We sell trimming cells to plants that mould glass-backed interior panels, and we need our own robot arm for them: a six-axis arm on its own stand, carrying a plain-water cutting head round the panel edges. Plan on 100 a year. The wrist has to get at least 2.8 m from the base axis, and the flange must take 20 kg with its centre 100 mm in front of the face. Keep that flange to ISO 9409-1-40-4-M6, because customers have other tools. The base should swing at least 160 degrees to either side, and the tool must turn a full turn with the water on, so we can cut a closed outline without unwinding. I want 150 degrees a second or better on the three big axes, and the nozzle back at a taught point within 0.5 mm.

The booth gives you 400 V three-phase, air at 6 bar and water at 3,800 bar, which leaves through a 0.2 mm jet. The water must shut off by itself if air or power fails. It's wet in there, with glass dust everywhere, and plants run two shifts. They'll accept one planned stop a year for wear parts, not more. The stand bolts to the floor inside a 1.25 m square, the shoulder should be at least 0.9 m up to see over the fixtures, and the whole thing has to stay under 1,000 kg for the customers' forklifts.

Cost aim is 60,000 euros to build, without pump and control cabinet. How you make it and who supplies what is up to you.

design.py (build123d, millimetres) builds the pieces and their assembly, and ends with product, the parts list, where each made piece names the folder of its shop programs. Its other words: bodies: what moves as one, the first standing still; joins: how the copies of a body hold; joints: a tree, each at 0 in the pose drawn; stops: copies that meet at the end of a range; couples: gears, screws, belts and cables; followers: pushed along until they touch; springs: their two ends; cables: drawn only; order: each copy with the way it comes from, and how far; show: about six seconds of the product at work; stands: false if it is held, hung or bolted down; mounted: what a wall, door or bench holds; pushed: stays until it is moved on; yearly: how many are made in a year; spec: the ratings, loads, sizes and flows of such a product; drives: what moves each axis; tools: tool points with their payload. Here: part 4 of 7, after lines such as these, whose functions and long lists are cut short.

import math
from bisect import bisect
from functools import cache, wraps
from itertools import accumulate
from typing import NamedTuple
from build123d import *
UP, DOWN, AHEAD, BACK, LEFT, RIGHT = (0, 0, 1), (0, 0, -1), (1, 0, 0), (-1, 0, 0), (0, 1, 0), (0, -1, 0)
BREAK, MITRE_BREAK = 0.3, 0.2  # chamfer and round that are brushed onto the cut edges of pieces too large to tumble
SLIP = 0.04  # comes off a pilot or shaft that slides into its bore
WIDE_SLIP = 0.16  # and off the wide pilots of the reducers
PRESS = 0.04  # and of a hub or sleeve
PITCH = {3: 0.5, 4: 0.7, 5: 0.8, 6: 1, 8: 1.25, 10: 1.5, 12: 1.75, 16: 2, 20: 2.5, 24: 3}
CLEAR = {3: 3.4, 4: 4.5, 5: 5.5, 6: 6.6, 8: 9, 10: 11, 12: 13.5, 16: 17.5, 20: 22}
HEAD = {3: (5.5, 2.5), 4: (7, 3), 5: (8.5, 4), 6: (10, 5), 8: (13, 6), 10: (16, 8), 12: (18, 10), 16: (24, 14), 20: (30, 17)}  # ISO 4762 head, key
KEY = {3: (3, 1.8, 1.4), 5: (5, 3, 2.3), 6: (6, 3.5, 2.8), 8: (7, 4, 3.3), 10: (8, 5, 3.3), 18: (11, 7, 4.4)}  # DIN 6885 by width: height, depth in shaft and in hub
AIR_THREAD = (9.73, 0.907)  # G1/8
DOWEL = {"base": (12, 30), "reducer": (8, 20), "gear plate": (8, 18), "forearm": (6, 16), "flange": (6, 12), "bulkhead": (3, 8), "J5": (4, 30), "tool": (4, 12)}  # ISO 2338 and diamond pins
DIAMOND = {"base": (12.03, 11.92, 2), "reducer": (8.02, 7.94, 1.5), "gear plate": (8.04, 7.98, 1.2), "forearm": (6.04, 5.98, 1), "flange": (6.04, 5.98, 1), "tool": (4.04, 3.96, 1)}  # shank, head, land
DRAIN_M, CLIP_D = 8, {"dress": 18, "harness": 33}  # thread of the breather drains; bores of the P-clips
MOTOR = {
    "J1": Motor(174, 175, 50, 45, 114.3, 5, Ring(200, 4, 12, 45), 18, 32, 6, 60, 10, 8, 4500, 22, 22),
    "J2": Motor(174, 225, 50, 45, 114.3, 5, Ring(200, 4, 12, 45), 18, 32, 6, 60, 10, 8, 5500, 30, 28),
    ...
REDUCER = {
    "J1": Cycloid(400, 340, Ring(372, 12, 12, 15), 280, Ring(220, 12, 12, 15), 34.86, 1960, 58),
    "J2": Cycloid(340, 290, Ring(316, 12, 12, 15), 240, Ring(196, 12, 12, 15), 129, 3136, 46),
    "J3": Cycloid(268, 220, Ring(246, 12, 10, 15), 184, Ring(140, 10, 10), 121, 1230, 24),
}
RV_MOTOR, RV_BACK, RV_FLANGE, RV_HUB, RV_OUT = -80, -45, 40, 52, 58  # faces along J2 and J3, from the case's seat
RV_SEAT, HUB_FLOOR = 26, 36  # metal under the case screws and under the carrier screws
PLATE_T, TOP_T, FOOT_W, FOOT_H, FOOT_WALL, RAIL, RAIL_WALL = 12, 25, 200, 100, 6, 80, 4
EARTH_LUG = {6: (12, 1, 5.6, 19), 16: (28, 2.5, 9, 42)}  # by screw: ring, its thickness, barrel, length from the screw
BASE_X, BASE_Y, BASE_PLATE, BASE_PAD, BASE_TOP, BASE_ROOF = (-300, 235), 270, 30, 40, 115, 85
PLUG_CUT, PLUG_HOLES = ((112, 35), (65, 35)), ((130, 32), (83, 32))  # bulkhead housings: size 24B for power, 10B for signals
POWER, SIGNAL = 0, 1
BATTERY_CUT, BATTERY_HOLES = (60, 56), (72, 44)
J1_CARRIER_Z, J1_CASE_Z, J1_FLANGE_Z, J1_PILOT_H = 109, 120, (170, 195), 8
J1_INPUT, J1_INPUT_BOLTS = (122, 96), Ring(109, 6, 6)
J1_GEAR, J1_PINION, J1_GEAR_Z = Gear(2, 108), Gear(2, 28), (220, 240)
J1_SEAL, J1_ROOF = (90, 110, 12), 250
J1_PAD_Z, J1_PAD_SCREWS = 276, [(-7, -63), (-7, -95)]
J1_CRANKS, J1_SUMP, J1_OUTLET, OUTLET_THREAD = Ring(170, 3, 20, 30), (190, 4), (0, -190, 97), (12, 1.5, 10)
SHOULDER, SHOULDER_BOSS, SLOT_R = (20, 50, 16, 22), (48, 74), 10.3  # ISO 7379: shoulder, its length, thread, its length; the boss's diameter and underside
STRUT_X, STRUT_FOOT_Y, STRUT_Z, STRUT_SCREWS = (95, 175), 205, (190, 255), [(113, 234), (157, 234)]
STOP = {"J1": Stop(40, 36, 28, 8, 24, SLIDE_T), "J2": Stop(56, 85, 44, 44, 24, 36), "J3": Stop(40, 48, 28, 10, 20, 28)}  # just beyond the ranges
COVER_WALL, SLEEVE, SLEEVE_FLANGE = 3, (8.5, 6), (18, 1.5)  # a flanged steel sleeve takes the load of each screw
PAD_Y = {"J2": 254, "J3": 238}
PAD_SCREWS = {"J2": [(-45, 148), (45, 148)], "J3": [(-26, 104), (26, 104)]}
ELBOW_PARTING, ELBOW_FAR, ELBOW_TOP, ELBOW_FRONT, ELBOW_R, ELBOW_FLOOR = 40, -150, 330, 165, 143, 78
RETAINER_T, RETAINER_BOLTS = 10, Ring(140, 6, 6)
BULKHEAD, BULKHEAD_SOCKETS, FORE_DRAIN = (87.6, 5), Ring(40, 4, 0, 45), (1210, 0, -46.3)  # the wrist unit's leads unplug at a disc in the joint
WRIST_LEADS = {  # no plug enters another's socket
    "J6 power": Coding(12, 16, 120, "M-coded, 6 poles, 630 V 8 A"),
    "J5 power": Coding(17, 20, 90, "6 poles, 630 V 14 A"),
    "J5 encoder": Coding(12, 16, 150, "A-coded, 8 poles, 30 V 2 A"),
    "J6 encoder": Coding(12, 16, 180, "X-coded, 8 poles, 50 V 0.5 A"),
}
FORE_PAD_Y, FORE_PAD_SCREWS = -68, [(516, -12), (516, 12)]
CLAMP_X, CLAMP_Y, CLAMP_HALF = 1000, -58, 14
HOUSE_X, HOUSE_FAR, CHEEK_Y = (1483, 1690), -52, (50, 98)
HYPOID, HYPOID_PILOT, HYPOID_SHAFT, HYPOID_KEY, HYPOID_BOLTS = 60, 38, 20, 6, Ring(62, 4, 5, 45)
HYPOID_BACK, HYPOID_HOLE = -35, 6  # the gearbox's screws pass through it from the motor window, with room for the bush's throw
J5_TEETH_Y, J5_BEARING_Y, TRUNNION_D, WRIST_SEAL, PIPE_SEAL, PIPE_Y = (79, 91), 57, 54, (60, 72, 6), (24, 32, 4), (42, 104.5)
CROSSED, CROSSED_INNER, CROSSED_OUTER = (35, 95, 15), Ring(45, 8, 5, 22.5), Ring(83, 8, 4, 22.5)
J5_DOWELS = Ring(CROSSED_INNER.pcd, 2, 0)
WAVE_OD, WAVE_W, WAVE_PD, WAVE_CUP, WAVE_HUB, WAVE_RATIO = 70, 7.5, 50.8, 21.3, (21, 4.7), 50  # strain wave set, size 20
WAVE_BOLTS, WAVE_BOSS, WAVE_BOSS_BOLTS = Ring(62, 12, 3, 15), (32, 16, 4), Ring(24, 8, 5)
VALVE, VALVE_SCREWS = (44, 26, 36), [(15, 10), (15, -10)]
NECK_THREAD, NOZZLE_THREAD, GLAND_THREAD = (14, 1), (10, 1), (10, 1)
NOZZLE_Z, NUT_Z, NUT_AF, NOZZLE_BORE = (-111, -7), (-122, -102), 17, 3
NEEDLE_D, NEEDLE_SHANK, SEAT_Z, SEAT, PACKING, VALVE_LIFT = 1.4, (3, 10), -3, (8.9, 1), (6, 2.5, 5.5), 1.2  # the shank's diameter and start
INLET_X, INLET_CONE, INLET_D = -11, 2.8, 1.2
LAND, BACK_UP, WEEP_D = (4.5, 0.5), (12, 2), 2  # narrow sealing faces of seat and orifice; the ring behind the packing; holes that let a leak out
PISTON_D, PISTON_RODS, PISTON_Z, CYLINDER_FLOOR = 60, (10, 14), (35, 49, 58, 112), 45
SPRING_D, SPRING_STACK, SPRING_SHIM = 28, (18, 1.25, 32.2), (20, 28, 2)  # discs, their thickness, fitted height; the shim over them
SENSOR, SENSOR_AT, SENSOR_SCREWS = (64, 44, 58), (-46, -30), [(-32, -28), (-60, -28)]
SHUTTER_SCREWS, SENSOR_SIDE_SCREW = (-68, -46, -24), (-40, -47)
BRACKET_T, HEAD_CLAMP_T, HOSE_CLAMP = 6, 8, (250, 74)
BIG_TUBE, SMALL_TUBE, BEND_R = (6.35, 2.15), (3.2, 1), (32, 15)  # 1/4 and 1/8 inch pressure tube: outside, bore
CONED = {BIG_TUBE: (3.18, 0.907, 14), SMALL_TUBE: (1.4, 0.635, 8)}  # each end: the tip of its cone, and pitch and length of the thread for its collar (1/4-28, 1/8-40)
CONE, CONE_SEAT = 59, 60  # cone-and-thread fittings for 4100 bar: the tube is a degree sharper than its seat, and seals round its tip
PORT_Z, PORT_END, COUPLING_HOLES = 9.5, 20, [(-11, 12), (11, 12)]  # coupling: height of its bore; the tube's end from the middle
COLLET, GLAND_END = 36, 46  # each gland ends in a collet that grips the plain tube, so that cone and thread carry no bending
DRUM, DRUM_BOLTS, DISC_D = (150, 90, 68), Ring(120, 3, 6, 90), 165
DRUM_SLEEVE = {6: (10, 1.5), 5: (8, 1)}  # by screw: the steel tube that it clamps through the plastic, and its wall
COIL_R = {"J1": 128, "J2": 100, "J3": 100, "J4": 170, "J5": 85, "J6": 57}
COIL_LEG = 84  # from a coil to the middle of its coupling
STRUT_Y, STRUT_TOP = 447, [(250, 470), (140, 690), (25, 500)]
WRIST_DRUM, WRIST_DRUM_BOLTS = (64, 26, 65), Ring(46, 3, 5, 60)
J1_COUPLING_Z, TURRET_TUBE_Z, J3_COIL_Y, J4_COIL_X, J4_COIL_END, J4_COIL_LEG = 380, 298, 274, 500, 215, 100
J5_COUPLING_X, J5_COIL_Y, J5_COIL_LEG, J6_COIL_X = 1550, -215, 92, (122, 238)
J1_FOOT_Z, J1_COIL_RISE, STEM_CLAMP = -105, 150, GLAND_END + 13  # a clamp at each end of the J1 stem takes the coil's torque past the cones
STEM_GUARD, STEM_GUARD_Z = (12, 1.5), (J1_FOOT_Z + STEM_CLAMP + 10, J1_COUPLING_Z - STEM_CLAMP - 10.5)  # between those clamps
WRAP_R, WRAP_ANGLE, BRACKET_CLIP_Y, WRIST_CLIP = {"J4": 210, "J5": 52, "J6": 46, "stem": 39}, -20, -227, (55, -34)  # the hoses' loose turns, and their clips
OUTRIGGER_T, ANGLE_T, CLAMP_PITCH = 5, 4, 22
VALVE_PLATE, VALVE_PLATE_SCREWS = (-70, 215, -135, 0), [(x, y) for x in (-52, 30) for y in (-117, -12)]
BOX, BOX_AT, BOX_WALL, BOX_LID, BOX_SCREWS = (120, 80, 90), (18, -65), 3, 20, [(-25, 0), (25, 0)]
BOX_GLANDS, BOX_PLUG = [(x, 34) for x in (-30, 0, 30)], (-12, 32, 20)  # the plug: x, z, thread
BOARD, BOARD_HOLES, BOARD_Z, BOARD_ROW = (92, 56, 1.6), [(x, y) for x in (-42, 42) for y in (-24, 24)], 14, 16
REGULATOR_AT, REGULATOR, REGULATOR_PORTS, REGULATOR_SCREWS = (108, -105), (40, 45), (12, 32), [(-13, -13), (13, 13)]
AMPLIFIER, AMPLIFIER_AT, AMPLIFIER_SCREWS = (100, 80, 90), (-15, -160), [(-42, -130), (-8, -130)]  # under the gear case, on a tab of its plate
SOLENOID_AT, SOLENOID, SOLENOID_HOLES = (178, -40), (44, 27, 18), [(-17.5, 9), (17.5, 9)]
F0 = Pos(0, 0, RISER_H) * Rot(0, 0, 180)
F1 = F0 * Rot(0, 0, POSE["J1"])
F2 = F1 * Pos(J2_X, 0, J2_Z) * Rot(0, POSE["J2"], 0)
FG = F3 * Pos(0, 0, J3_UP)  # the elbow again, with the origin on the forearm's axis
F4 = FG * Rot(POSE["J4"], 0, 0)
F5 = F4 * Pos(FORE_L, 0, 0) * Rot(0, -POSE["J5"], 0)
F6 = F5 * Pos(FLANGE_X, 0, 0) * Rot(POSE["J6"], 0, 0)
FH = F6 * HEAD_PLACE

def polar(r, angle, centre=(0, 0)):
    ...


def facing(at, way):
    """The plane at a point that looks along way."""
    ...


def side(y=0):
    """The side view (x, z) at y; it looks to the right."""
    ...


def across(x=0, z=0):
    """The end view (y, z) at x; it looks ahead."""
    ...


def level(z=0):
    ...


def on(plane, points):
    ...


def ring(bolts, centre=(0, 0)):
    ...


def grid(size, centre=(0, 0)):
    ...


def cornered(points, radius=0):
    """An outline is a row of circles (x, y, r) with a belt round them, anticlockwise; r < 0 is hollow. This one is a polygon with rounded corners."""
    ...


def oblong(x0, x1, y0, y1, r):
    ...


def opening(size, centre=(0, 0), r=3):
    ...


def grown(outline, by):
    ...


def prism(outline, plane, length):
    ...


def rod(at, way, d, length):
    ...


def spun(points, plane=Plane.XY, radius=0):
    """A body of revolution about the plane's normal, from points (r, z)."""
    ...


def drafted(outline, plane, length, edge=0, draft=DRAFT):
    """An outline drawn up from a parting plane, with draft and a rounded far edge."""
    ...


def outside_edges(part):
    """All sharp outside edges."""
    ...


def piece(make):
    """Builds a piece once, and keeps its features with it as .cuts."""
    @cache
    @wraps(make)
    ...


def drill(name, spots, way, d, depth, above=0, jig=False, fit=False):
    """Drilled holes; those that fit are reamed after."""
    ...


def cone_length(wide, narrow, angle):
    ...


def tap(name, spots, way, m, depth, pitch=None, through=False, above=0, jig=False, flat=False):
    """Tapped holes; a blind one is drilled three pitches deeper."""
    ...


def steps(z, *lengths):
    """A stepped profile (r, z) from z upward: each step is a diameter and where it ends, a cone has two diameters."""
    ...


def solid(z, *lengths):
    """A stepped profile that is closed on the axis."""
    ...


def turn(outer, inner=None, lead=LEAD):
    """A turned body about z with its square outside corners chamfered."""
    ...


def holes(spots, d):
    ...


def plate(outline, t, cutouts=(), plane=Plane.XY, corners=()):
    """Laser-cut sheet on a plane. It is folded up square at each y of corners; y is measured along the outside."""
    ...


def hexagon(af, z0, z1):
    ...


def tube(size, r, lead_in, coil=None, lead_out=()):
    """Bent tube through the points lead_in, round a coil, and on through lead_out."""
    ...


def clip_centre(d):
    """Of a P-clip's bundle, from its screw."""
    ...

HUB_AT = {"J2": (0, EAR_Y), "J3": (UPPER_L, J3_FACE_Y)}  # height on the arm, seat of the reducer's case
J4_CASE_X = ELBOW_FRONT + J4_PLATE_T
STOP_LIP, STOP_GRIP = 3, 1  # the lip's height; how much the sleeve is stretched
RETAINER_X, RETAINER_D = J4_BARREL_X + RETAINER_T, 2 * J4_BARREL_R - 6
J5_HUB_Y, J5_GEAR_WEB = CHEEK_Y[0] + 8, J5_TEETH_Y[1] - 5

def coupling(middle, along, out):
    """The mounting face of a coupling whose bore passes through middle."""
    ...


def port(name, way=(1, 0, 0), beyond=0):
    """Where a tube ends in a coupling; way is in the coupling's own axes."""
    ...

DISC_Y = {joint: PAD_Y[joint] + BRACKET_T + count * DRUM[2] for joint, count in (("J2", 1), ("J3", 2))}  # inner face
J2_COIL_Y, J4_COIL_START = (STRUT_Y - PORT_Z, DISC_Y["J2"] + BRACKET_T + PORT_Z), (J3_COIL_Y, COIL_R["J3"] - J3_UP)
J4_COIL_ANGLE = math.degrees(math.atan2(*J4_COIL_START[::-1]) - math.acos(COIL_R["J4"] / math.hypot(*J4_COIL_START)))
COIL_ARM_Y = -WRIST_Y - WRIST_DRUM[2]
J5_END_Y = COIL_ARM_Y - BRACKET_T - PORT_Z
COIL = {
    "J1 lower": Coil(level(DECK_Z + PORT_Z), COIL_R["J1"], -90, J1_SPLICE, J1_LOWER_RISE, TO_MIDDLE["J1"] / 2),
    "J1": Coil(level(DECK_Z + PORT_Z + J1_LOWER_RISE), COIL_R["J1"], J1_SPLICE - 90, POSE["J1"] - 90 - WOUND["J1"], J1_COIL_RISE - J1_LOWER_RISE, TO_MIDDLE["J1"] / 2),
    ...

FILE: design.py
COUPLING = {  # each in the frame of the link that carries it
    "inlet": coupling(COIL["J1 lower"].point(0, -COIL_LEG), BACK, UP),
    "J1 splice": coupling(COIL["J1 lower"].point(1, COIL_R["J1"]), BACK, RIGHT),
    "J1 foot": coupling((0, 0, J1_FOOT_Z), UP, BACK),
    "J1": coupling((0, 0, J1_COUPLING_Z), DOWN, LEFT),
    "J2 strut": coupling(COIL["J2"].point(0, -COIL_LEG), DOWN, RIGHT),
    "J2 disc": coupling((-COIL_R["J2"], J2_COIL_Y[1], COIL_LEG), UP, LEFT),
    "J3 disc": coupling(COIL["J3"].point(0, -COIL_LEG), DOWN, RIGHT),
    "outrigger": coupling((RETAINER_X - PORT_Z, *J4_COIL_START), (0, *polar(1, J4_COIL_ANGLE - 90)), BACK),
    "forearm": coupling(COIL["J4"].point(1, J4_COIL_LEG), (0, *polar(1, J4_COIL_END + 90)), AHEAD),
    "J5 tab": coupling((J5_COUPLING_X, J5_COIL_Y, -COIL_R["J5"]), AHEAD, UP),
    "J5 arm": coupling((COIL_R["J5"], J5_END_Y, J5_COIL_LEG), DOWN, RIGHT),
}


def coupling_holes(name, *axes):
    return [tuple(p["xyz".index(a)] for a in axes) for p in on(COUPLING[name], COUPLING_HOLES)]


STEM_CLAMP_HOLES = [(STEM_CLAMP, way * CLAMP_PITCH / 2) for way in (-1, 1)]


@piece
def make_j1_bracket():
    """Holds the coupling and the stem's clamp over the cable tube."""
    x, corner = J1_PAD_SCREWS[0][0], -PORT_Z
    up = lambda z: corner + z - J1_PAD_Z
    back, low, top = J1_PAD_SCREWS[1][1] - 12, up(J1_COUPLING_Z - STEM_CLAMP - 12), up(J1_COUPLING_Z + 22)
    outline = cornered([(x - 17, back), (x + 17, back), (x + 17, low - 12), (19, low), (19, top), (x - 17, top)], 5)
    with BuildPart() as bracket:
        plate(outline, ANGLE_T, holes(J1_PAD_SCREWS, CLEAR[6]) + holes([(u, up(z)) for u, z in coupling_holes("J1", "x", "z")], CLEAR[5]), level(J1_PAD_Z), [corner])
        tap("clamp screws", on(COUPLING["J1"], STEM_CLAMP_HOLES), LEFT, 5, ANGLE_T, through=True, jig=True)
    return bracket.part


@piece
def make_j1_yoke():
    """Ties the elbow at the stem's foot to the stem's lower clamp."""
    with BuildPart() as yoke:
        plate(oblong(-19, 20, J1_FOOT_Z - 22, J1_FOOT_Z + STEM_CLAMP + 12, 5), ANGLE_T, holes(coupling_holes("J1 foot", "y", "z"), CLEAR[5]), across(PORT_Z))
        tap("clamp screws", on(COUPLING["J1 foot"], STEM_CLAMP_HOLES), BACK, 5, ANGLE_T, through=True, jig=True)
    return yoke.part


@piece
def make_strut():
    """Reaches from the turret under the upper arm and up to the outer end of the J2 coil."""
    (x0, x1), (low, high) = STRUT_X, STRUT_Z
    corners = [-low, STRUT_Y + BRACKET_T - STRUT_FOOT_Y - low]
    up = lambda x, z: (x, corners[1] + z - low)
    outline = cornered([(x0, -high), (x1, -high), up(x1, low + 120), *(up(*p) for p in STRUT_TOP), up(x0, low + 120)], 12)
    screws = holes([(x, -z) for x, z in STRUT_SCREWS], CLEAR[8]) + holes([up(*p) for p in coupling_holes("J2 strut", "x", "z")], 6)
    with BuildPart() as strut:
        plate(outline, BRACKET_T, screws, facing((0, STRUT_FOOT_Y, 0), LEFT), corners)
        chamfer(outside_edges(strut.part), BREAK)
    return strut.part


@piece
def make_drum_plate(joint):
    """About its axis."""
    (x, z), plane = PAD_SCREWS[joint][1], side(PAD_Y[joint] + BRACKET_T)
    tab = [(x + 8, z + 5, 7)] if joint == "J2" else [(x + 22, 72, -10), (x + 9, z + 9, 3)]
    with BuildPart() as drum_plate:
        plate([(0, 0, DRUM[0] / 2), *tab, *((-u, v, r) for u, v, r in tab[::-1])], BRACKET_T, holes(PAD_SCREWS[joint], CLEAR[8]) + holes([(0, 0)], 60), plane)
        tap("drum screws", on(plane, ring(DRUM_BOLTS)), LEFT, DRUM_BOLTS.m, BRACKET_T, through=True, jig=True)
    return drum_plate.part


def make_j2_drum_plate():
    return make_drum_plate("J2")


def make_j3_drum_plate():
    return make_drum_plate("J3")


@piece
def make_drum_disc(joint):
    """About its axis; the lobe carries the coil's coupling."""
    plane, way = side(DISC_Y[joint] + BRACKET_T), 1 if joint == "J2" else -1
    screws = [(x, z - HUB_AT[joint][0]) for x, z in coupling_holes(f"{joint} disc", "x", "z")]
    ear = [(14 - COIL_R[joint], COIL_LEG + 16, 9), (-COIL_R[joint], COIL_LEG + 16, 9), (-COIL_R[joint], COIL_LEG - 16, 9)]
    necks = [(*polar(DISC_D / 2 + 11, angle), -10) for angle in (127, 156)]
    lobe = [(x, way * z, r) for x, z, r in (necks[0], *ear, necks[1])][::way]
    with BuildPart() as disc:
        plate([(0, 0, DISC_D / 2), *lobe], BRACKET_T, holes(ring(DRUM_BOLTS), CLEAR[6]) + holes(screws if way < 0 else [], 6), plane)
        if way > 0:
            tap("coupling screws", on(plane, screws), LEFT, 5, BRACKET_T, through=True, jig=True)
    return disc.part


def make_j2_disc():
    return make_drum_disc("J2")


def make_j3_disc():
    return make_drum_disc("J3")


@piece
def make_drum(size=DRUM, bolts=DRUM_BOLTS):
    outside, inside, length = size
    with BuildPart() as drum:
        turn(steps(0, (outside, length)), steps(0, (inside, length)), 1)
        drill("sleeves", on(level(length), ring(bolts)), UP, DRUM_SLEEVE[bolts.m][0] + 0.2, length + 1, jig=True)
    return drum.part


def make_wrist_drum():
    return make_drum(WRIST_DRUM, WRIST_DRUM_BOLTS)


@piece
def make_drum_sleeve(size=DRUM, bolts=DRUM_BOLTS):
    d, wall = DRUM_SLEEVE[bolts.m]
    with BuildPart() as sleeve:
        with BuildSketch():
            Circle(d / 2)
            Circle(d / 2 - wall, mode=Mode.SUBTRACT)
        extrude(amount=size[2])
    return sleeve.part


def make_wrist_drum_sleeve():
    return make_drum_sleeve(WRIST_DRUM, WRIST_DRUM_BOLTS)


OUTRIGGER_SCREWS = [ring(RETAINER_BOLTS)[0], ring(RETAINER_BOLTS)[-1]]
OUTRIGGER_CLIP = (RETAINER_X + OUTRIGGER_T, *polar(WRAP_R["J4"] - CLIP_D["dress"], WRAP_ANGLE))


@piece
def make_outrigger():
    """Holds the coupling between the J3 and J4 coils, under two screws of the J4 retainer."""
    screws = coupling_holes("outrigger", "y", "z")
    with BuildPart() as outrigger:
        plate([(*OUTRIGGER_SCREWS[0], 11), (*OUTRIGGER_SCREWS[1], 11), (*screws[1], 9), (*screws[0], 9)], OUTRIGGER_T, holes(OUTRIGGER_SCREWS, CLEAR[6]) + holes(screws, CLEAR[5]), across(RETAINER_X))
        tap("clip screw", [OUTRIGGER_CLIP], AHEAD, 5, OUTRIGGER_T, through=True, jig=True)
    return outrigger.part


@piece
def make_forearm_bracket():
    corner = PORT_Z + ANGLE_T - J4_COIL_X
    out = lambda y: corner + FORE_PAD_Y - y
    screws = [(z, out(y)) for y, z in coupling_holes("forearm", "y", "z")]
    with BuildPart() as bracket:
        plate(oblong(-26, 26, -FORE_PAD_SCREWS[0][0] - 14, out(BRACKET_CLIP_Y - 24), 6), ANGLE_T, holes([(z, -x) for x, z in FORE_PAD_SCREWS], CLEAR[6]) + holes(screws, CLEAR[5]),
              Plane((0, FORE_PAD_Y, 0), UP, RIGHT), [corner])
        tap("clip screw", [(J4_COIL_X - PORT_Z, BRACKET_CLIP_Y, 0)], AHEAD, 5, ANGLE_T, through=True, jig=True)
    return bracket.part


@piece
def make_coil_arm():
    plane, screws = side(COIL_ARM_Y), coupling_holes("J5 arm", "x", "z")
    lobe = [(screws[0][0], J5_COIL_LEG - 16, 8), (screws[0][0], J5_COIL_LEG + 16, 8), (COIL_R["J5"] - 2, J5_COIL_LEG + 16, 8)]
    with BuildPart() as arm:
        plate([(0, 0, WRIST_DRUM[0] / 2 + 2), (WRIST_CLIP[0], WRIST_CLIP[1] - 12, 10), (83, 22, -20), *lobe], BRACKET_T, plane=plane)
        tap("clip screw", on(plane, [WRIST_CLIP]), LEFT, 5, BRACKET_T, through=True, jig=True)
        drill("drum screws", on(plane, ring(WRIST_DRUM_BOLTS)), LEFT, CLEAR[5], BRACKET_T + 1, jig=True)
        tap("coupling screws", on(plane, screws), LEFT, 5, BRACKET_T, through=True, jig=True)
    return arm.part


def seen(point, there, here):
    """A point of one frame in another."""
    return tuple((here.inverse() * there * Pos(point)).position)


@piece
def make_j1_lower_coil():
    with BuildPart() as part:
        tube(BIG_TUBE, BEND_R[0], [port("inlet")], COIL["J1 lower"], [port("J1 splice")])
    return part.part


@piece
def make_j1_coil():
    coil = COIL["J1"]
    with BuildPart() as part:
        tube(BIG_TUBE, BEND_R[0], [port("J1 splice", UP)], coil, [coil.point(1, 90), *(seen(port("J1 foot", UP, beyond), F1, F0) for beyond in (70, 0))])
    return part.part


@piece
def make_j1_stem():
    """Straight up the axis."""
    with BuildPart() as part:
        tube(BIG_TUBE, BEND_R[0], [port("J1 foot"), port("J1")])
    return part.part


@piece
def make_stem_guard():
    """Turns with the stem and the harness, keeps the two apart, and leads a leak down into the riser."""
    (d, wall), (low, high) = STEM_GUARD, STEM_GUARD_Z
    with BuildPart() as guard:
        with BuildSketch(level(low)):
            Circle(d / 2)
            Circle(d / 2 - wall, mode=Mode.SUBTRACT)
        extrude(amount=high - low)
    return guard.part


@piece
def make_turret_tube():
    x, y, z = port("J2 strut")
    with BuildPart() as part:
        tube(BIG_TUBE, BEND_R[0], [port("J1", UP), port("J1", UP, 55), (x, 165, TURRET_TUBE_Z), (x, y, TURRET_TUBE_Z), (x, y, z)])
    return part.part


@piece
def make_j2_coil():
    with BuildPart() as part:
        tube(BIG_TUBE, BEND_R[0], [port("J2 strut", BACK)], COIL["J2"], [COIL["J2"].point(1, COIL_LEG - PORT_END)])
    return part.part


@piece
def make_arm_tube():
    with BuildPart() as part:
        tube(BIG_TUBE, BEND_R[0], [port("J2 disc"), port("J2 disc", beyond=400), port("J3 disc", beyond=400), port("J3 disc")])
    return part.part


@piece
def make_j3_coil():
    with BuildPart() as part:
        tube(BIG_TUBE, BEND_R[0], [port("J3 disc", BACK)], COIL["J3"], [seen(port("outrigger", UP), FG, F2)])
    return part.part


@piece
def make_j4_coil():
    with BuildPart() as part:
        tube(BIG_TUBE, BEND_R[0], [port("outrigger")], COIL["J4"], [port("forearm")])
    return part.part


@piece
def make_forearm_tube():
    y = CLAMP_Y - CLAMP_HALF
    with BuildPart() as part:
        tube(BIG_TUBE, BEND_R[0], [port("forearm", UP), port("forearm", UP, 55), (780, y, 0), (1330, y, 0), port("J5 tab", BACK, 50), port("J5 tab", BACK)])
    return part.part


@piece
def make_j5_coil():
    with BuildPart() as part:
        tube(BIG_TUBE, BEND_R[0], [port("J5 tab")], COIL["J5"], [seen(port("J5 arm"), F5, F4)])
    return part.part


@piece
def make_j6_coil():
    coil = COIL["J6"]
    lead_in = [*(seen(port("J5 arm", BACK, beyond), F5, F6) for beyond in (0, 52)), coil.point(0, -60)]
    with BuildPart() as part:
        tube(SMALL_TUBE, BEND_R[1], lead_in, coil, [coil.point(1, 30), *(seen((x, 0, 0), FH, F6) for x in (-58, INLET_X + cone_length(INLET_CONE, CONED[SMALL_TUBE][0], CONE_SEAT)))])
    return part.part


# ================================================================ On the elbow

VALVE_TOP = ELBOW_TOP + BRACKET_T
BOX_PLACE, REGULATOR_PLACE = Pos(*BOX_AT, VALVE_TOP), Pos(*REGULATOR_AT, VALVE_TOP)
SOLENOID_PLACES = [Pos(*SOLENOID_AT, VALVE_TOP + k * SOLENOID[2]) * Rot(0, 0, -90) for k in range(2)]


@piece
def make_valve_plate():
    with BuildPart() as valve_plate:
        plate(oblong(*VALVE_PLATE, 8), BRACKET_T, holes(VALVE_PLATE_SCREWS, CLEAR[6]), level(ELBOW_TOP))
        tap("box screws", on(Plane(BOX_PLACE), BOX_SCREWS), UP, 4, BRACKET_T, through=True, jig=True)
        drill("regulator screws", on(Plane(REGULATOR_PLACE), REGULATOR_SCREWS), UP, CLEAR[4], BRACKET_T + 1, jig=True)
        tap("valve screws", on(Plane(SOLENOID_PLACES[0]), SOLENOID_HOLES), UP, 3, BRACKET_T, through=True, jig=True)
    return valve_plate.part


@piece
def make_interface_board():
    """Fuses the tool's 24 V and quenches the coils of the two air valves."""
    with BuildPart() as board:
        with BuildSketch():
            Rectangle(*BOARD[:2])
            with Locations(BOARD_HOLES):
                Circle(1.6, mode=Mode.SUBTRACT)
        extrude(amount=BOARD[2])
    return board.part



def tapped(m, spots, z0, z1, pitch=None, male=False):
    """The threads of a bought part that run along its z."""
    return [{"male": male, "d": m, "pitch": pitch or PITCH[m], "from": [x, y, z0], "to": [x, y, z1]} for x, y in spots]


def studded(m, z0, z1, pitch=None):
    return tapped(m, [(0, 0)], z0, z1, pitch, male=True)


def pierce(spots, d, z0, z1):
    add([rod((x, y, z0), UP, d, z1 - z0) for x, y in spots], mode=Mode.SUBTRACT)


@cache
def make_screw(m, length):
    head, key = HEAD[m]
    with BuildPart() as screw:
        add(spun(solid(-length, (0.85 * m, m, 0.075 * m - length), (m, 0), (head, 0.9 * m), (head, head - 0.2 * m, m))))
        add(hexagon(key, 0.45 * m, m), mode=Mode.SUBTRACT)
    return screw.part


def make_outlet_plug():
    """Its taper thread is drawn parallel"""
    m, _, length = OUTLET_THREAD
    with BuildPart() as plug:
        add(spun(solid(-length, (m - 2, m, 1 - length), (m, 0))))
        add(hexagon(6, -5, 0), mode=Mode.SUBTRACT)
    return plug.part


SLEEVE_TOP = SLEEVE[1] + SLEEVE_FLANGE[1]


@cache
def make_sleeve():
    with BuildPart() as sleeve:
        add(spun(solid(0, SLEEVE, (SLEEVE_FLANGE[0], SLEEVE_TOP))))
        pierce([(0, 0)], CLEAR[6], 0, SLEEVE_TOP)
    return sleeve.part


@cache
def make_washer(inside, outside, t):
    with BuildPart() as washer:
        with BuildSketch():
            Circle(outside / 2)
            Circle(inside / 2, mode=Mode.SUBTRACT)
        extrude(amount=t)
    return washer.part


@cache
def make_dowel(d, length):
    with BuildPart() as dowel:
        add(spun(solid(0, (0.8 * d, d, 0.1 * d), (d, length - 0.1 * d), (d, 0.8 * d, length))))
    return dowel.part


@cache
def make_diamond_pin(kind):
    """Its shank is pressed in below z = 0. The head is relieved along x, and bears on two lands."""
    (d, length), (shank, head, land) = DOWEL[kind], DIAMOND[kind]
    half, lead_in, reach = length / 2, 0.1 * d, math.sqrt(head ** 2 - land ** 2) / 2
    with BuildPart() as pin:
        add(spun(solid(0, (head, half - lead_in), (head, 0.8 * d, half))))
        with BuildSketch():
            Polygon((0.3 * d, 0), (land / 2, reach), (0, d), (-land / 2, reach), (-0.3 * d, 0), (-land / 2, -reach), (0, -d), (land / 2, -reach), align=None)
        extrude(amount=half, mode=Mode.INTERSECT)
        add(spun(solid(-half, (0.8 * d, shank, lead_in - half), (shank, 0))))
    return pin.part

def make_key(width, length, square=False):
    """As long as its keyseat, or with one round end cut off."""
    with BuildPart() as key:
        with BuildSketch():
            SlotOverall(length, width)
            if square:
                split(bisect_by=Plane.YZ.offset((width - length) / 2))
        extrude(amount=KEY[width][0])
        chamfer(key.edges().filter_by(Plane.XY), 0.3)
    return key.part


@cache
def make_anchor():
    """Washer, nut and what shows of the stud; the rest is in the floor."""
    with BuildPart() as anchor:
        add(spun(solid(-FOOT_WALL, (20, 0), (37, 3), (20, 32))))
        add(hexagon(30, 3, 21))
    return anchor.part


@cache
def make_inner_ring(size):
    d, outside, width = size
    with BuildPart() as race:
        add(spun([(d / 2, 0, 0.3), (d / 2 + 0.16 * (outside - d), 0), (d / 2 + 0.16 * (outside - d), width), (d / 2, width, 0.3)]))
    return race.part


@cache
def make_outer_ring(size):
    """With its balls and shields."""
    d, outside, width = size
    r0, r1 = d / 2 + 0.16 * (outside - d) + 0.05, outside / 2 - 0.14 * (outside - d)
    with BuildPart() as race:
        add(spun([(r0, 0.3), (r1, 0.3), (r1, 0), (outside / 2, 0, 0.3), (outside / 2, width, 0.3), (r1, width), (r1, width - 0.3), (r0, width - 0.3)]))
    return race.part


CROSSED_SINK = 4.4


@cache
def make_crossed_ring(outer):
    """The row of rollers is a ridge on the inner ring."""
    (d, outside, width), pitch, h = CROSSED, 33, 4.2
    r, rim, bolts = (pitch + 0.25, outside / 2, CROSSED_OUTER) if outer else (pitch - 0.25, d / 2, CROSSED_INNER)
    with BuildPart() as race:
        add(spun([(rim, 0, 0.6), (r, 0), (r, width / 2 - h), (r + h + 0.4 * (not outer), width / 2), (r, width / 2 + h), (r, width), (rim, width, 0.6)]))
        pierce(ring(bolts), CLEAR[bolts.m], 0, width)
        if outer:
            pierce(ring(bolts), 8, width - CROSSED_SINK, width)
        else:
            pierce(ring(J5_DOWELS), DOWEL["J5"][0], 0, width)
    return race.part


def make_shaft_seal(size):
    """Its open side, with the spring, faces +z."""
    d, outside, w = size
    r, h = d / 2, (outside - d) / 2
    case = [(0.93, 0), (1, 0.1), (1, 0.9), (0.93, 1), (0.76, 1), (0.72, 0.95), (0.72, 0.28)]
    lip = [(0.3, 0.28), (0.25, 0.42), (0.3, 0.56), (0.4, 0.62), (0.4, 0.88), (0.3, 0.95), (0.23, 0.95), (0, 0.72), (0.2, 0.28), (0.22, 0)]
    with BuildPart() as seal:
        add(spun([*((r + a * h, b * w) for a, b in case), *((r + a * w, b * w) for a, b in lip)]))
    return seal.part


@cache
def make_o_ring(inside, cord):
    with BuildPart() as o_ring:
        Torus((inside + cord) / 2, cord / 2)
    return o_ring.part


def make_lock_nut():
    """KM 12."""
    with BuildPart() as nut:
        add(spun([(30, 0), (40, 0), (40, 9), (36.5, 11), (30, 11)]))
        with PolarLocations(40, 4):
            Box(6, 7, 30, mode=Mode.SUBTRACT)
    return nut.part


# ---- Servo motors: the face is on z = 0, the shaft points up, sockets look to +y

def sockets(joint):
    """Power and encoder socket: where each stands, and on a large motor its thread."""
    motor = MOTOR[joint]
    return [((0, motor.frame / 2 - 1, 28 - motor.stator), 40 if joint in ("J1", "J2") else 23), ((0, 0.3 * motor.frame, -motor.stator - motor.brake - motor.encoder / 2), 17)]


FLAT_PLUG, SOCKET_H = (16, 12, 7), 5  # on the small motors
TONGUE = [cornered([(-x, -y), (x, -y), (x, y - 2), (x - 2, y), (-x, y)], 0.5) for x, y in ((4, 4), (5.5, 2.75))]  # for power and encoder: neither enters the other's socket, and the cut corner is the key
SIDEWAYS = ("J6", SIGNAL)  # the other plugs' leads leave toward the encoder


def plug_place(joint, which):
    plane = facing(sockets(joint)[which][0], LEFT)
    return plane.offset(10).location if joint in BIG_MOTORS else plane.offset(SOCKET_H).location * Rot(0, 0, 0 if (joint, which) == SIDEWAYS else 90)


def add_socket(joint, which):
    at, m = sockets(joint)[which]
    if joint in BIG_MOTORS:
        add(spun(solid(-4, (m + 9, 10), (m, 20)), facing(at, LEFT)))
    else:
        add(prism(opening((18, 14), r=2), facing(at, LEFT).offset(-2), SOCKET_H + 2))
        add(prism(TONGUE[which], Plane(plug_place(joint, which)), -3.5), mode=Mode.SUBTRACT)


BIG_MOTORS, SMALL_MOTORS = ("J1", "J2", "J3"), ("J4", "J5", "J6")


@cache
def make_stator(joint):
    motor = MOTOR[joint]
    with BuildPart() as stator:
        with BuildSketch():
            RectangleRounded(motor.frame, motor.frame, motor.frame / 12)
        extrude(amount=-(motor.flange or motor.stator))
        if motor.flange:
            with BuildSketch():
                RegularPolygon(motor.frame / 2 - 1, 8, major_radius=False, rotation=22.5)
            extrude(amount=-motor.stator)
            pierce(ring(motor.bolts), CLEAR[motor.bolts.m], -motor.flange, 0)
        elif motor.pilot:
            pierce(ring(motor.bolts), motor.bolts.m, -9, 0)
        if motor.pilot:
            add(rod((0, 0, 0), UP, motor.pilot - SLIP / 2, motor.spigot))
        add_socket(joint, 0)
        add(spun(solid(-motor.stator, (motor.shaft + 4.1, 12 - motor.stator), (0.56 * motor.frame + 1, -14), (motor.shaft + 4.1, motor.spigot))), mode=Mode.SUBTRACT)
    return stator.part


@cache
def make_rotor(joint):
    """Shaft, magnets, brake disc and code disc."""
    motor = MOTOR[joint]
    back, journal = -motor.stator - motor.brake, motor.shaft + 4
    with BuildPart() as rotor:
        add(spun(solid(back - 10, (0.4 * motor.frame, back - 7), (journal, back + 9), (0.66 * motor.frame, back + 14), (journal, 14 - motor.stator), (0.56 * motor.frame, -16),
                       (journal, motor.shoulder or 1), (motor.shaft, motor.reach - 0.5), (motor.shaft, motor.shaft - 1, motor.reach))))
        if motor.key:
            ends = [(0, motor.shoulder + motor.key / 2 + 2, motor.key / 2 - 0.01), (0, motor.reach - motor.key / 2 - 1.5, motor.key / 2 - 0.01)]
            add(prism(ends, across(), motor.shaft / 2 + KEY[motor.key][2] - 0.3))
            pierce([(0, 0)], motor.end_screw, motor.reach - 2.75 * motor.end_screw, motor.reach)
    return rotor.part


@cache
def make_brake(joint):
    motor = MOTOR[joint]
    back, way = -motor.stator - motor.brake, motor.shaft + 5
    with BuildPart() as brake:
        add(spun([(way / 2, back), (motor.frame / 2 - 2, back, 5), (motor.frame / 2 - 2, -motor.stator), (way / 2, -motor.stator), (way / 2, back + 14.3),
                  (0.34 * motor.frame, back + 14.3), (0.34 * motor.frame, back + 8.7), (way / 2, back + 8.7)]))
    return brake.part


@cache
def make_encoder(joint):
    motor = MOTOR[joint]
    back, r = -motor.stator - motor.brake, 0.3 * motor.frame
    with BuildPart() as cap:
        add(spun([(0, back - motor.encoder), (r + 1, back - motor.encoder, 5), (r + 1, back), (0.22 * motor.frame, back), (0.22 * motor.frame, back - 12), (0, back - 12)]))
        add_socket(joint, 1)
    return cap.part


@cache
def make_plug(m):
    """Screws onto a motor's socket."""
    with BuildPart() as plug:
        add(spun([(0, 10), *steps(0, (m, 10))[::-1], *steps(0, (m + 5, 16), (m + 2, 2 * m), (m + 2, m - 3, 2 * m + 8)), (0, 2 * m + 8)]))
    return plug.part


@cache
def make_flat_plug(which):
    """Its lead leaves along +x."""
    with BuildPart() as plug:
        add(prism(opening(FLAT_PLUG[:2], r=1.5), level(), FLAT_PLUG[2]))
        add(prism(grown(TONGUE[which], PRESS / 2), level(), -3))
    return plug.part


def keyed_insert(m, keys, z, play):
    """The insert of a round plug with its two keys, or with play the room for it."""
    key = prism(oblong(0, m / 2 - 1.3 + play, -0.5 - play, 0.5 + play, 0), level(z), 6 + play)
    return [rod((0, 0, z), UP, m - 4.2 + 2 * play, 6 + play), key, Rot(0, 0, keys) * key]


def make_wrist_socket(lead):
    """Screwed into the wrist's bulkhead, with its leads on top; the plug goes on from below."""
    (m, body, keys, _), mouth = WRIST_LEADS[lead], -BULKHEAD[1] - 12
    with BuildPart() as socket:
        add(spun(solid(mouth, (m, -BULKHEAD[1] - 1), (body, 0), (body - 2, 12))))
        add(hexagon(m + 7, 0, 4))
        add(keyed_insert(m, keys, mouth, 0.1), mode=Mode.SUBTRACT)
    return socket.part


def make_wrist_plug(lead):
    m, _, keys, _ = WRIST_LEADS[lead]
    with BuildPart() as plug:
        add(make_plug(m))
        add(keyed_insert(m, -keys, 4, 0))
    return plug.part


# ---- Reducers. The cycloidal ones have their case's seat on z = 0

DOWEL_DEEP = DOWEL["reducer"][1] / 2 + 0.5


@cache
def make_cycloid_case(joint):
    rv = REDUCER[joint]
    r, seat = rv.carrier / 2 + 0.05, ring(rv.case_bolts)
    with BuildPart() as case:
        add(spun([*steps(RV_BACK, (rv.pilot - WIDE_SLIP, 0), (rv.flange, RV_FLANGE), (rv.pilot, RV_HUB - 2)), (r, RV_HUB - 2), (r, 22), (r + 12, 22), (r + 12, -22), (r, -22), (r, RV_BACK)]))
        pierce(seat, CLEAR[rv.case_bolts.m], 0, RV_SEAT)
        pierce(seat, HEAD[rv.case_bolts.m][0] + 1.5, RV_SEAT, RV_HUB)
        pierce(ring(rv.case_bolts.dowel), DOWEL["reducer"][0], 0, DOWEL_DEEP)
    return case.part


def input_end(joint):
    """Top of the input gear, on which its draw screw bears."""
    return RV_MOTOR + MOTOR[joint].reach + 50


@cache
def make_cycloid_carrier(joint):
    """With its two discs, which run on the case's pins."""
    rv, way = REDUCER[joint], MOTOR[joint].shaft + 16
    with BuildPart() as carrier:
        add(spun([*steps(RV_BACK + 2, (rv.carrier - SLIP, -21.95), (rv.carrier + 23, 21.95), (rv.carrier - SLIP, RV_HUB - 1), (rv.carrier - WIDE_SLIP, RV_OUT)), *steps(RV_BACK + 2, (way, RV_OUT))[::-1]]))
        pierce(ring(rv.carrier_bolts), rv.carrier_bolts.m, RV_OUT - 24, RV_OUT)
        pierce(ring(rv.carrier_bolts.dowel), DOWEL["reducer"][0], RV_OUT - DOWEL_DEEP, RV_OUT)
    return carrier.part


@cache
def make_cycloid_input(joint):
    motor = MOTOR[joint]
    start, socket = RV_MOTOR + motor.shoulder, RV_MOTOR + motor.reach + 2
    with BuildPart() as gear:
        add(spun([*steps(start, (motor.shaft + 14, socket + 6), (24, input_end(joint))), *steps(start, (motor.shaft, socket), (CLEAR[8], input_end(joint)))[::-1]]))
        add(prism(oblong(0, motor.shaft / 2 + KEY[motor.key][2], -motor.key / 2, motor.key / 2, 0), level(start), socket - start), mode=Mode.SUBTRACT)
    return gear.part


J1_TOP = J1_FLANGE_Z[1] + J1_PILOT_H


def make_j1_case():
    """The J1 reducer's parts lie in the base's frame."""
    rv, (low, high) = REDUCER["J1"], J1_FLANGE_Z
    r = rv.carrier / 2 + 0.05
    with BuildPart() as case:
        add(spun([*steps(J1_CASE_Z, (rv.pilot, low), (rv.flange, high), (rv.pilot - WIDE_SLIP, J1_TOP)), (r, J1_TOP), (r, 185), (r + 14, 185), (r + 14, 140), (r, 140), (r, J1_CASE_Z)]))
        pierce(ring(rv.case_bolts), CLEAR[12], low, high)
        pierce(ring(rv.case_bolts.dowel), DOWEL["reducer"][0], high - DOWEL_DEEP, high)
    return case.part


def make_j1_carrier():
    rv = REDUCER["J1"]
    with BuildPart() as carrier:
        add(spun([*steps(J1_CARRIER_Z, (rv.carrier - WIDE_SLIP, BASE_TOP + 1), (rv.carrier - SLIP, 140.05), (rv.carrier + 27, 184.95), (rv.carrier - SLIP, J1_TOP)),
                  *steps(J1_CARRIER_Z, (J1_SEAL[0] + 0.4, J1_CASE_Z), (J1_INPUT[0] + 0.06, 150), (J1_INPUT[0] + 10, 175), (J1_INPUT[0] + 0.06, J1_TOP))[::-1]]))
        pierce(ring(rv.carrier_bolts), 12, J1_CARRIER_Z, J1_CARRIER_Z + 26)
        pierce(ring(J1_CRANKS), J1_CRANKS.m, J1_CARRIER_Z, J1_TOP)  # the open room round its cranks and their bearings
        pierce(ring(rv.carrier_bolts.dowel), DOWEL["reducer"][0], J1_CARRIER_Z, J1_CARRIER_Z + DOWEL_DEEP)
    return carrier.part


def make_j1_input():
    (outside, inside), top = J1_INPUT, J1_GEAR_Z[0]
    with BuildPart() as sleeve:
        add(spun([*steps(J1_CASE_Z + 2, (outside - SLIP / 2, 150.05), (outside + 9, 174.95), (outside - SLIP / 2, top - 0.5), (outside - SLIP / 2, outside - 1, top)), (inside / 2, top), (inside / 2, J1_CASE_Z + 2)]))
        pierce(ring(J1_INPUT_BOLTS), 6, top - 15, top)
    return sleeve.part


HYPOID_Y = -3  # the motor's axis


def make_hypoid_case():
    """The gearbox lies in a frame whose z runs along its output shaft, from the forearm's axis."""
    face_y, motor = CHEEK_Y[0], MOTOR["J5"]
    with BuildPart() as case:
        add(prism(opening((HYPOID, HYPOID), r=8), level(HYPOID_BACK), face_y - HYPOID_BACK))
        add(rod((0, 0, face_y), UP, HYPOID_PILOT - SLIP / 2, 6))
        pierce(ring(HYPOID_BOLTS), HYPOID_HOLE, HYPOID_BACK, face_y)
        add(spun(solid(HYPOID_Y + 5.7, (52, HYPOID_Y + 19), (HYPOID_SHAFT + 5.06, face_y + 6))), mode=Mode.SUBTRACT)
        add(rod((-HYPOID / 2, 0, HYPOID_Y), AHEAD, motor.shaft + 5, motor.reach + 2), mode=Mode.SUBTRACT)
    return case.part


def make_hypoid_shaft():
    end = J5_TEETH_Y[1] - 1
    with BuildPart() as shaft:
        add(spun(solid(HYPOID_Y + 5.8, (50, HYPOID_Y + 18.9), (HYPOID_SHAFT + 5, J5_HUB_Y), (HYPOID_SHAFT, end))))
        add(prism([(0, z, HYPOID_KEY / 2 - 0.01) for z in (J5_HUB_Y + 3.5, end - 3.5)], across(), HYPOID_SHAFT / 2 + 2.5))
        pierce([(0, 0)], 5, end - 14, end)
    return shaft.part


def make_circular_spline():
    """The strain wave set has the circular spline's seat on z = 0 and its cup below."""
    with BuildPart() as spline:
        add(spun([(0.501 * WAVE_PD, 0), ((WAVE_OD - SLIP / 2) / 2, 0, 0.7), ((WAVE_OD - SLIP / 2) / 2, WAVE_W, 0.7), (0.501 * WAVE_PD, WAVE_W)]))
        pierce(ring(WAVE_BOLTS), 3.5, 0, WAVE_W)
    return spline.part


def make_flexspline():
    r, t, low, (boss, way, thick) = 0.4965 * WAVE_PD, 0.6, -WAVE_CUP, WAVE_BOSS
    with BuildPart() as cup:
        add(spun([(way / 2, low, 0.4), (boss / 2, low), (boss / 2, low + t / 2), (r - t / 2, low + t / 2, 2.4), (r - t / 2, -t), (r, 0), (r, WAVE_W), (r - 1.5 * t, WAVE_W),
                  (r - 1.5 * t, low + 1.5 * t, 1.8), (boss / 2, low + 1.5 * t), (boss / 2, low + thick), (way / 2, low + thick)]))
        pierce(ring(WAVE_BOSS_BOLTS), CLEAR[WAVE_BOSS_BOLTS.m], low, low + thick)
    return cup.part


def make_wave_generator():
    (hub, high), motor, r = WAVE_HUB, MOTOR["J6"], 0.475 * WAVE_PD
    with BuildPart() as cam:
        add(spun([(motor.shaft / 2, 0), (r, 0), (r, WAVE_W - 0.3), (r - 2, WAVE_W - 0.3), (r - 2, 4), (r - 4.7, 4), (r - 4.7, WAVE_W - 0.3), (hub / 2, WAVE_W - 0.3), (hub / 2, WAVE_W + high), (motor.shaft / 2, WAVE_W + high)]))
        add(prism(oblong(0, motor.shaft / 2 + KEY[motor.key][2], -motor.key / 2, motor.key / 2, 0), level(), WAVE_W + high), mode=Mode.SUBTRACT)
    return cam.part


# ---- Fittings. Each stands on z = 0

def make_buffer(joint):
    """The sleeve of a stop pin."""
    stop = STOP[joint]
    top, bore = stop.length - STOP_LIP, stop.shank - STOP_GRIP
    with BuildPart() as buffer:
        add(spun([(bore / 2, stop.collar), (stop.d / 2, stop.collar), (stop.d / 2, top, 3), (bore / 2, top)]))
    return buffer.part


def make_shoulder_screw():
    d, length, m, threaded = SHOULDER
    top = length + 0.7 * d
    with BuildPart() as screw:
        add(spun(solid(-threaded, (m - 2, m, 1 - threaded), (m, 0), (d - SLIP, length), (1.5 * d, top - 1), (1.5 * d, 1.5 * d - 2, top))))
        add(hexagon(d / 2, top - 8, top), mode=Mode.SUBTRACT)
    return screw.part


@cache
def make_clip(d):
    """A rubber-lined P-clip; its bundle runs along y."""
    x, _, z = clip_centre(d)
    with BuildPart() as clip:
        add(prism(oblong(-6, x, -6, 6, 2), level(), 2))
        add(rod((x, -6, z), LEFT, d + 3.8, 12))
        add(rod((x, -6, z), LEFT, d, 12), mode=Mode.SUBTRACT)
        pierce([(0, 0)], CLEAR[5], 0, 2)
    return clip.part


@cache
def make_drain():
    """Its sintered disc lets condensate out and keeps spray from coming in."""
    with BuildPart() as drain:
        add(spun(solid(-7, (DRAIN_M - 1, DRAIN_M, -6.5), (DRAIN_M, 1))))
        add(hexagon(10, 1, 5))
        pierce([(0, 0)], 4, -7, 3)
    return drain.part


def make_earth_lug(m):
    """Its wire leaves along +x."""
    d, t, barrel, length = EARTH_LUG[m]
    with BuildPart() as lug:
        add(prism([(0, 0, d / 2), (0.7 * length, 0, barrel / 2 - 0.5)], level(), t))
        add(rod((0.65 * length, 0, barrel / 2), AHEAD, barrel - 0.1, 0.35 * length))
        pierce([(0, 0)], CLEAR[m], 0, t)
    return lug.part


@cache
def make_grease_nipple():
    with BuildPart() as nipple:
        add(spun(solid(-5.5, (4.8, 6, -4.9), (6, 3), (6, 4.9, 4.4), (4.9, 5.8), (4.9, 6.5, 6.8), (6.5, 7.9), (6.5, 3.2, 10.5))))
        add(hexagon(7, 0, 3))
        pierce([(0, 0)], 2.5, -5.5, 3)
    return nipple.part


@cache
def make_bung(d, deep, ways=(), brim=3, squeeze=0):
    """A rubber plug with a barb that is larger than its hole; in a long seat it is squeezed all along. A cable bush has a way (x, y, diameter) for each cable, drawn as the cable stretches it."""
    r = d / 2 + squeeze
    head = [(r, 0), (r + brim, 0), (r + brim, 3, 1.5), (0, 3)] if brim else [(r, 0), (0, 0)]
    with BuildPart() as bung:
        add(spun([(0, -deep), (d / 2 - 0.5, -deep), (r + 0.6, 2.8 - deep), (r, 2.8 - deep), *head]))
        for x, y, size in ways:
            pierce([(x, y)], size, -deep, 3)
    return bung.part


@cache
def make_connector_housing(which):
    """Bulkhead housing with its insert."""
    length = PLUG_CUT[which][0]
    with BuildPart() as housing:
        add(prism(opening((PLUG_HOLES[which][0] + 10, 43.5), r=5), level(), 4))
        add(prism(opening((length + 8, 43), r=5), level(), 29))
        add(prism(opening((length - 8, 33), r=2), level(-12), 12))
        pierce(grid(PLUG_HOLES[which]), CLEAR[4], 0, 4)
    return housing.part


@cache
def make_connector_hood(which):
    length = PLUG_CUT[which][0]
    with BuildPart() as cap:
        add(drafted(opening((length + 8, 43), r=7), level(29), 70, 5, 1))
        add(spun([(0, 98), (17, 98), (17, 112), (15, 112), (15, 126, 4), (0, 126)]))
        add([prism(opening((12, 3), (x, y), 1), level(29), 22) for x, y in grid((length - 25, 44))])  # latches
    return cap.part


CELL, CELL_SPOTS = (26, 50), grid((26.6, 26.6))
BATTERY_FLANGE = opening((BATTERY_HOLES[0] + 10, BATTERY_CUT[1] + 8), r=5)


def make_battery_case():
    with BuildPart() as case:
        add(prism(BATTERY_FLANGE, level(), 4))
        add(prism(opening((BATTERY_CUT[0] - 1, BATTERY_CUT[1] - 0.6), r=4), level(2 - CELL[1]), CELL[1] + 2))
        pierce(CELL_SPOTS, CELL[0] + 0.2, 4 - CELL[1], 4)
        pierce(grid(BATTERY_HOLES), CLEAR[4], 0, 4)
    return case.part


def make_battery_lid():
    with BuildPart() as lid:
        add(prism(BATTERY_FLANGE, level(4), 4))
        add(drafted(opening(BATTERY_CUT, r=6), level(4), 8, 3))
        pierce(grid(BATTERY_HOLES), CLEAR[4], 4, 8)
    return lid.part


@cache
def make_cell():
    with BuildPart() as cell:
        add(spun(solid(0, (CELL[0], CELL[1] - 1.5), (7, CELL[1]))))
    return cell.part


@cache
def make_air_fitting():
    """G1/8 to 8 mm hose, with its release collar."""
    with BuildPart() as fitting:
        add(spun(solid(-6, (8.6, AIR_THREAD[0], -5.4), (AIR_THREAD[0], 0), (13.8, 18.5), (10, 19.6), (12, 21))))
        add(hexagon(14, 0, 5))
        add(spun(solid(-6, (6, 2.5), (8.2, 21))), mode=Mode.SUBTRACT)
    return fitting.part


def make_air_union():
    with BuildPart() as union:
        add(spun(solid(-22, (12, -19), (16, 0), (15, 18), (12, 21))))
        add(hexagon(19, 0, 5))
        pierce([(0, 0)], 8.2, -22, 21)
    return union.part


def make_union_nut():
    with BuildPart() as nut:
        add(hexagon(19, 0, 2.5))
        pierce([(0, 0)], 16, 0, 2.5)
    return nut.part


@cache
def make_silencer():
    with BuildPart() as silencer:
        add(spun(solid(-6, (AIR_THREAD[0], 0), (12, 4), (10, 7, 18))))
    return silencer.part


@cache
def make_solenoid_valve():
    (length, wide, high), port_d = SOLENOID, AIR_THREAD[0]
    with BuildPart() as valve:
        add(prism(opening((wide, high), (0, high / 2), 1), across(-length / 2), length))
        pierce(SOLENOID_HOLES, 3.3, 0, high)
        add([rod((x, y, high / 2), way, port_d, 8) for (x, y), way in SOLENOID_PORTS], mode=Mode.SUBTRACT)
    return valve.part


SOLENOID_PORTS = [((0, SOLENOID[1] / 2), RIGHT), ((-8, -SOLENOID[1] / 2), LEFT), ((8, -SOLENOID[1] / 2), LEFT)]  # outlet, supply, exhaust


@cache
def make_solenoid_coil():
    """Pilot block, coil and plug."""
    x, high = SOLENOID[0] / 2, SOLENOID[2]
    with BuildPart() as coil:
        add(prism(oblong(x, x + 38, -13, 13, 1.5), level(0.3), high - 0.6))
        add(prism(oblong(x + 13, x + 38, 12, 38, 1.5), level(1), high - 2))
        add([rod((x + 37, y, high / 2), AHEAD, 12, length) for y, length in ((0, 5), (27, 9))])
    return coil.part


BONNET = (22, 6)  # thread and its length


def make_regulator():
    wide, high = REGULATOR
    with BuildPart() as regulator:
        add(prism(opening((wide, wide), r=4), level(), high))
        add(spun(solid(wide / 2, (14, wide / 2 + 5), (40, wide / 2 + 20)), facing((0, 0, 25), AHEAD)))  # gauge
        pierce(REGULATOR_SCREWS, 4, 0, 12)
        pierce([(0, 0)], BONNET[0], high - BONNET[1], high)
        add([rod(at, way, AIR_THREAD[0], 8) for at, way in REGULATOR_WAYS], mode=Mode.SUBTRACT)
    return regulator.part


REGULATOR_WAYS = [((0, -REGULATOR[0] / 2, 22), LEFT), *(((0, REGULATOR[0] / 2, z), RIGHT) for z in REGULATOR_PORTS)]


def make_regulator_knob():
    high = REGULATOR[1]
    with BuildPart() as knob:
        add(spun([*solid(high - BONNET[1], (BONNET[0], high))[:-1], (18, high), (16, high + 14), (14, high + 14), (14, high + 40, 3), (0, high + 40)]))
    return knob.part


def make_junction_box():
    (length, wide, high), wall = BOX, BOX_WALL
    with BuildPart() as box:
        add(prism(opening((length, wide), r=6), level(), high - BOX_LID))
        add(prism(opening((length - 2 * wall, wide - 2 * wall), r=3), level(wall), high), mode=Mode.SUBTRACT)
        add([rod((x, y, 0), UP, 8, BOARD_Z) for x, y in BOARD_HOLES])
        pierce(BOARD_HOLES, 3, BOARD_Z - 9, BOARD_Z)
        pierce(BOX_SCREWS, CLEAR[4], 0, wall)
        add([rod((x, -wide / 2, z), LEFT, 16, wall) for x, z in BOX_GLANDS], mode=Mode.SUBTRACT)
        add(rod((BOX_PLUG[0], wide / 2, BOX_PLUG[1]), RIGHT, BOX_PLUG[2], wall), mode=Mode.SUBTRACT)
    return box.part


def make_box_plug():
    m = BOX_PLUG[2]
    with BuildPart() as plug:
        add(spun(solid(-6, (m, 0), (m + 6, 2), (m + 6, m + 3, 3.5))))
        add(prism(opening((m, 2.5), r=0), level(1.5), 2), mode=Mode.SUBTRACT)
    return plug.part


def make_junction_lid():
    length, wide, high = BOX
    with BuildPart() as lid:
        add(drafted(opening((length, wide), r=6), level(high - BOX_LID), BOX_LID, 3))
        add(prism(opening((length - 2 * BOX_WALL, wide - 2 * BOX_WALL), r=3), level(high - BOX_LID), BOX_LID - BOX_WALL), mode=Mode.SUBTRACT)
        pierce(grid((length - 14, wide - 14)), 7, high - 1.5, high)  # its captive screws
    return lid.part


AMPLIFIER_PLACE = facing((J4_CASE_X + AMPLIFIER[0] / 2, AMPLIFIER_AT[0] - AMPLIFIER[1] / 2, AMPLIFIER_AT[1]), LEFT)
AMPLIFIER_GLANDS = [facing(AMPLIFIER_PLACE.origin + (x, 25, -AMPLIFIER[2] / 2), DOWN) for x in (-20, 20)]  # from the junction box, to the sensor


def make_amplifier():
    """In the gear case's frame, with its lid to the left and two glands below."""
    length, deep, high = AMPLIFIER
    body = opening((length, high), r=6)
    with BuildPart() as case:
        add(prism(body, AMPLIFIER_PLACE, deep - BOX_LID))
        add(drafted(grown(body, -0.5), AMPLIFIER_PLACE.offset(deep - BOX_LID), BOX_LID, 3))
        add([rod(point, RIGHT, 7, 1.5) for point in on(AMPLIFIER_PLACE.offset(deep), grid((length - 16, high - 16)))], mode=Mode.SUBTRACT)
        add([spun(solid(0, (19, 4), (15, 7), (19, 19), (19, 14, 25)), plane) for plane in AMPLIFIER_GLANDS])
        add([rod(point, AHEAD, 4, 12) for point in on(across(J4_CASE_X), AMPLIFIER_SCREWS)], mode=Mode.SUBTRACT)
    return case.part


@cache
def make_cable_gland():
    with BuildPart() as gland:
        add(spun(solid(-8, (16, 0), (15.2, 7), (21, 19), (21, 15.2, 25))))
        add(hexagon(19, 0, 3.5))
        pierce([(0, 0)], 10, -8, 25)
    return gland.part


@cache
def make_coupling(angle=False, hole=5, outlet=BIG_TUBE):
    """Coned pressure coupling with its two gland nuts and their collet nuts. Its bore runs along x; that of an angle coupling turns up."""
    middle = (0, 0, PORT_Z)
    ports = [(facing(middle, AHEAD), BIG_TUBE), (facing(middle, UP if angle else BACK), outlet)]
    with BuildPart() as body:
        add(prism(oblong(-22, 22, -8, 18, 2), level(), 2 * PORT_Z))
        for plane, size in ports:
            add([rod(middle, tuple(plane.z_dir), 12.5, COLLET), plane * hexagon(13, 25, COLLET - 2), plane * hexagon(13, COLLET, GLAND_END)])
        for plane, size in ports:
            (d, way), tip = size, CONED[size][0]
            add(spun(solid(-1, (way, PORT_END - cone_length(tip, way, CONE_SEAT)), (way, d, PORT_END + cone_length(d, tip, CONE_SEAT)), (d, GLAND_END)), plane), mode=Mode.SUBTRACT)
        pierce(COUPLING_HOLES, hole, 0, 2 * PORT_Z)
    return body.part


@cache
def make_clamp_half(d, high=CLAMP_HALF):
    with BuildPart() as half:
        add(prism(opening((20, 34), r=2), level(0.1), high - 0.1))
        add(rod((-10, 0, 0), AHEAD, d, 20), mode=Mode.SUBTRACT)
        pierce([(0, -CLAMP_PITCH / 2), (0, CLAMP_PITCH / 2)], CLEAR[5], 0, high)
    return half.part


# ---- In the head's frame

def make_inlet_gland():
    """With its collet, and the collar that is screwed onto the tube; they are drawn as one"""
    deep = VALVE[0] / 2 + INLET_X
    with BuildPart() as gland:
        add(spun(solid(0.2 - deep, (8.6, 3.5 - deep), (GLAND_THREAD[0], 1))))
        add([hexagon(12, 1, 9), rod((0, 0, 9), UP, 9, 2), hexagon(11, 11, 19)])
        pierce([(0, 0)], SMALL_TUBE[0], -deep, 19)
    return gland.part


def make_needle():
    cone, (shank, start), seat = math.tan(math.radians(30)), NEEDLE_SHANK, PISTON_Z[0]
    tip = SEAT_Z - SEAT[1] / 2 / cone
    with BuildPart() as needle:
        add(spun([(0, tip), *steps(tip + NEEDLE_D / 2 / cone, (NEEDLE_D, start - 1.5), (NEEDLE_D, shank, start), (shank, seat - 1), (shank, shank + 0.02, seat), (shank + 0.02, seat + 7)), (0, seat + 7)]))
    return needle.part


def make_orifice():
    """A jewel in its steel mount. Its hole of 0.2 is drawn at 0.5"""
    top = NOZZLE_Z[0]
    with BuildPart() as mount:
        add(spun([*steps(top - 4, (SEAT[0], top - LAND[1]), (LAND[0], top)), *steps(top - 4, (1.5, top - 1), (0.5, top))[::-1]]))
    return mount.part


def make_spring_stack():
    count, t, high = SPRING_STACK
    pitch, radii = high / count, (SPRING_D / 2, PISTON_RODS[1] / 2 + 0.1)
    with BuildPart() as stack:
        for k in range(count):
            (r0, r1), z = radii[::-1] if k % 2 else radii, k * pitch
            add(spun([(r0, z - 0.02 * bool(k)), (r1, z + pitch - t), (r1, z + pitch), (r0, z + t)]))
    return stack.part


SENSOR_GLAND, SENSOR_AIR = (SENSOR_AT[0] - 18, SENSOR_AT[1] + SENSOR[2] / 2, SENSOR[1] / 2), (SENSOR_AT[0] - SENSOR[0] / 2, SENSOR_AT[1] - 18, SENSOR[1] / 2)
ELBOW_FITTING = (18, 20)  # out to its corner, and on to its hose


def make_sensor():
    """It lies on the bracket with its z toward the far side."""
    length, deep, high = SENSOR
    x, low = SENSOR_AT[0], SENSOR_AT[1] - high / 2
    with BuildPart() as sensor:
        add(prism(opening((length, high), SENSOR_AT, 3), level(), deep))
        add(prism(oblong(x - length / 2 - 5, x + length / 2, low - 4, low + 2, 1), level(), deep))  # window shutter
        add(rod((x - length / 2 - 5, low - 3, 0), UP, 7, deep))  # and its hinge
        add([rod((u, low - 1, -1.5), UP, 4.5, deep + 3) for u in SHUTTER_SCREWS])
        add(rod((*SENSOR_SIDE_SCREW, -2), UP, 5.5, 2))
        add(rod(SENSOR_GLAND, LEFT, 12, 12))
        add(rod(SENSOR_AIR, AHEAD, AIR_THREAD[0], 8), mode=Mode.SUBTRACT)
        pierce(SENSOR_SCREWS, 4, 0, 10)
    return sensor.part


def make_purge_elbow():
    """G1/8 to 8 mm hose, which leaves along +x."""
    out, on_ = ELBOW_FITTING
    with BuildPart() as fitting:
        add(spun(solid(-6, (8.6, AIR_THREAD[0], -5.4), (AIR_THREAD[0], 0), (11, out + 6))))
        add([hexagon(12, 0, 5), rod((0, 0, out), AHEAD, 10.6, on_)])
        add([rod((0, 0, -6), UP, 6, out + 8), rod((0, 0, out), AHEAD, 8.2, on_)], mode=Mode.SUBTRACT)
    return fitting.part


# ================================================================ Where everything sits

def at(frame, point, way=UP, turn=0):
    """The place of a part whose z looks along way."""
    return frame * facing(point, way).location * Rot(0, 0, turn)


def meshed(driver, turn, gear, toward):
    """The turn at which a gear's teeth stand in the gaps of another that it lies toward."""
    return toward + 180 - (0.5 - (toward - turn) * driver.teeth / 360) * 360 / gear.teeth
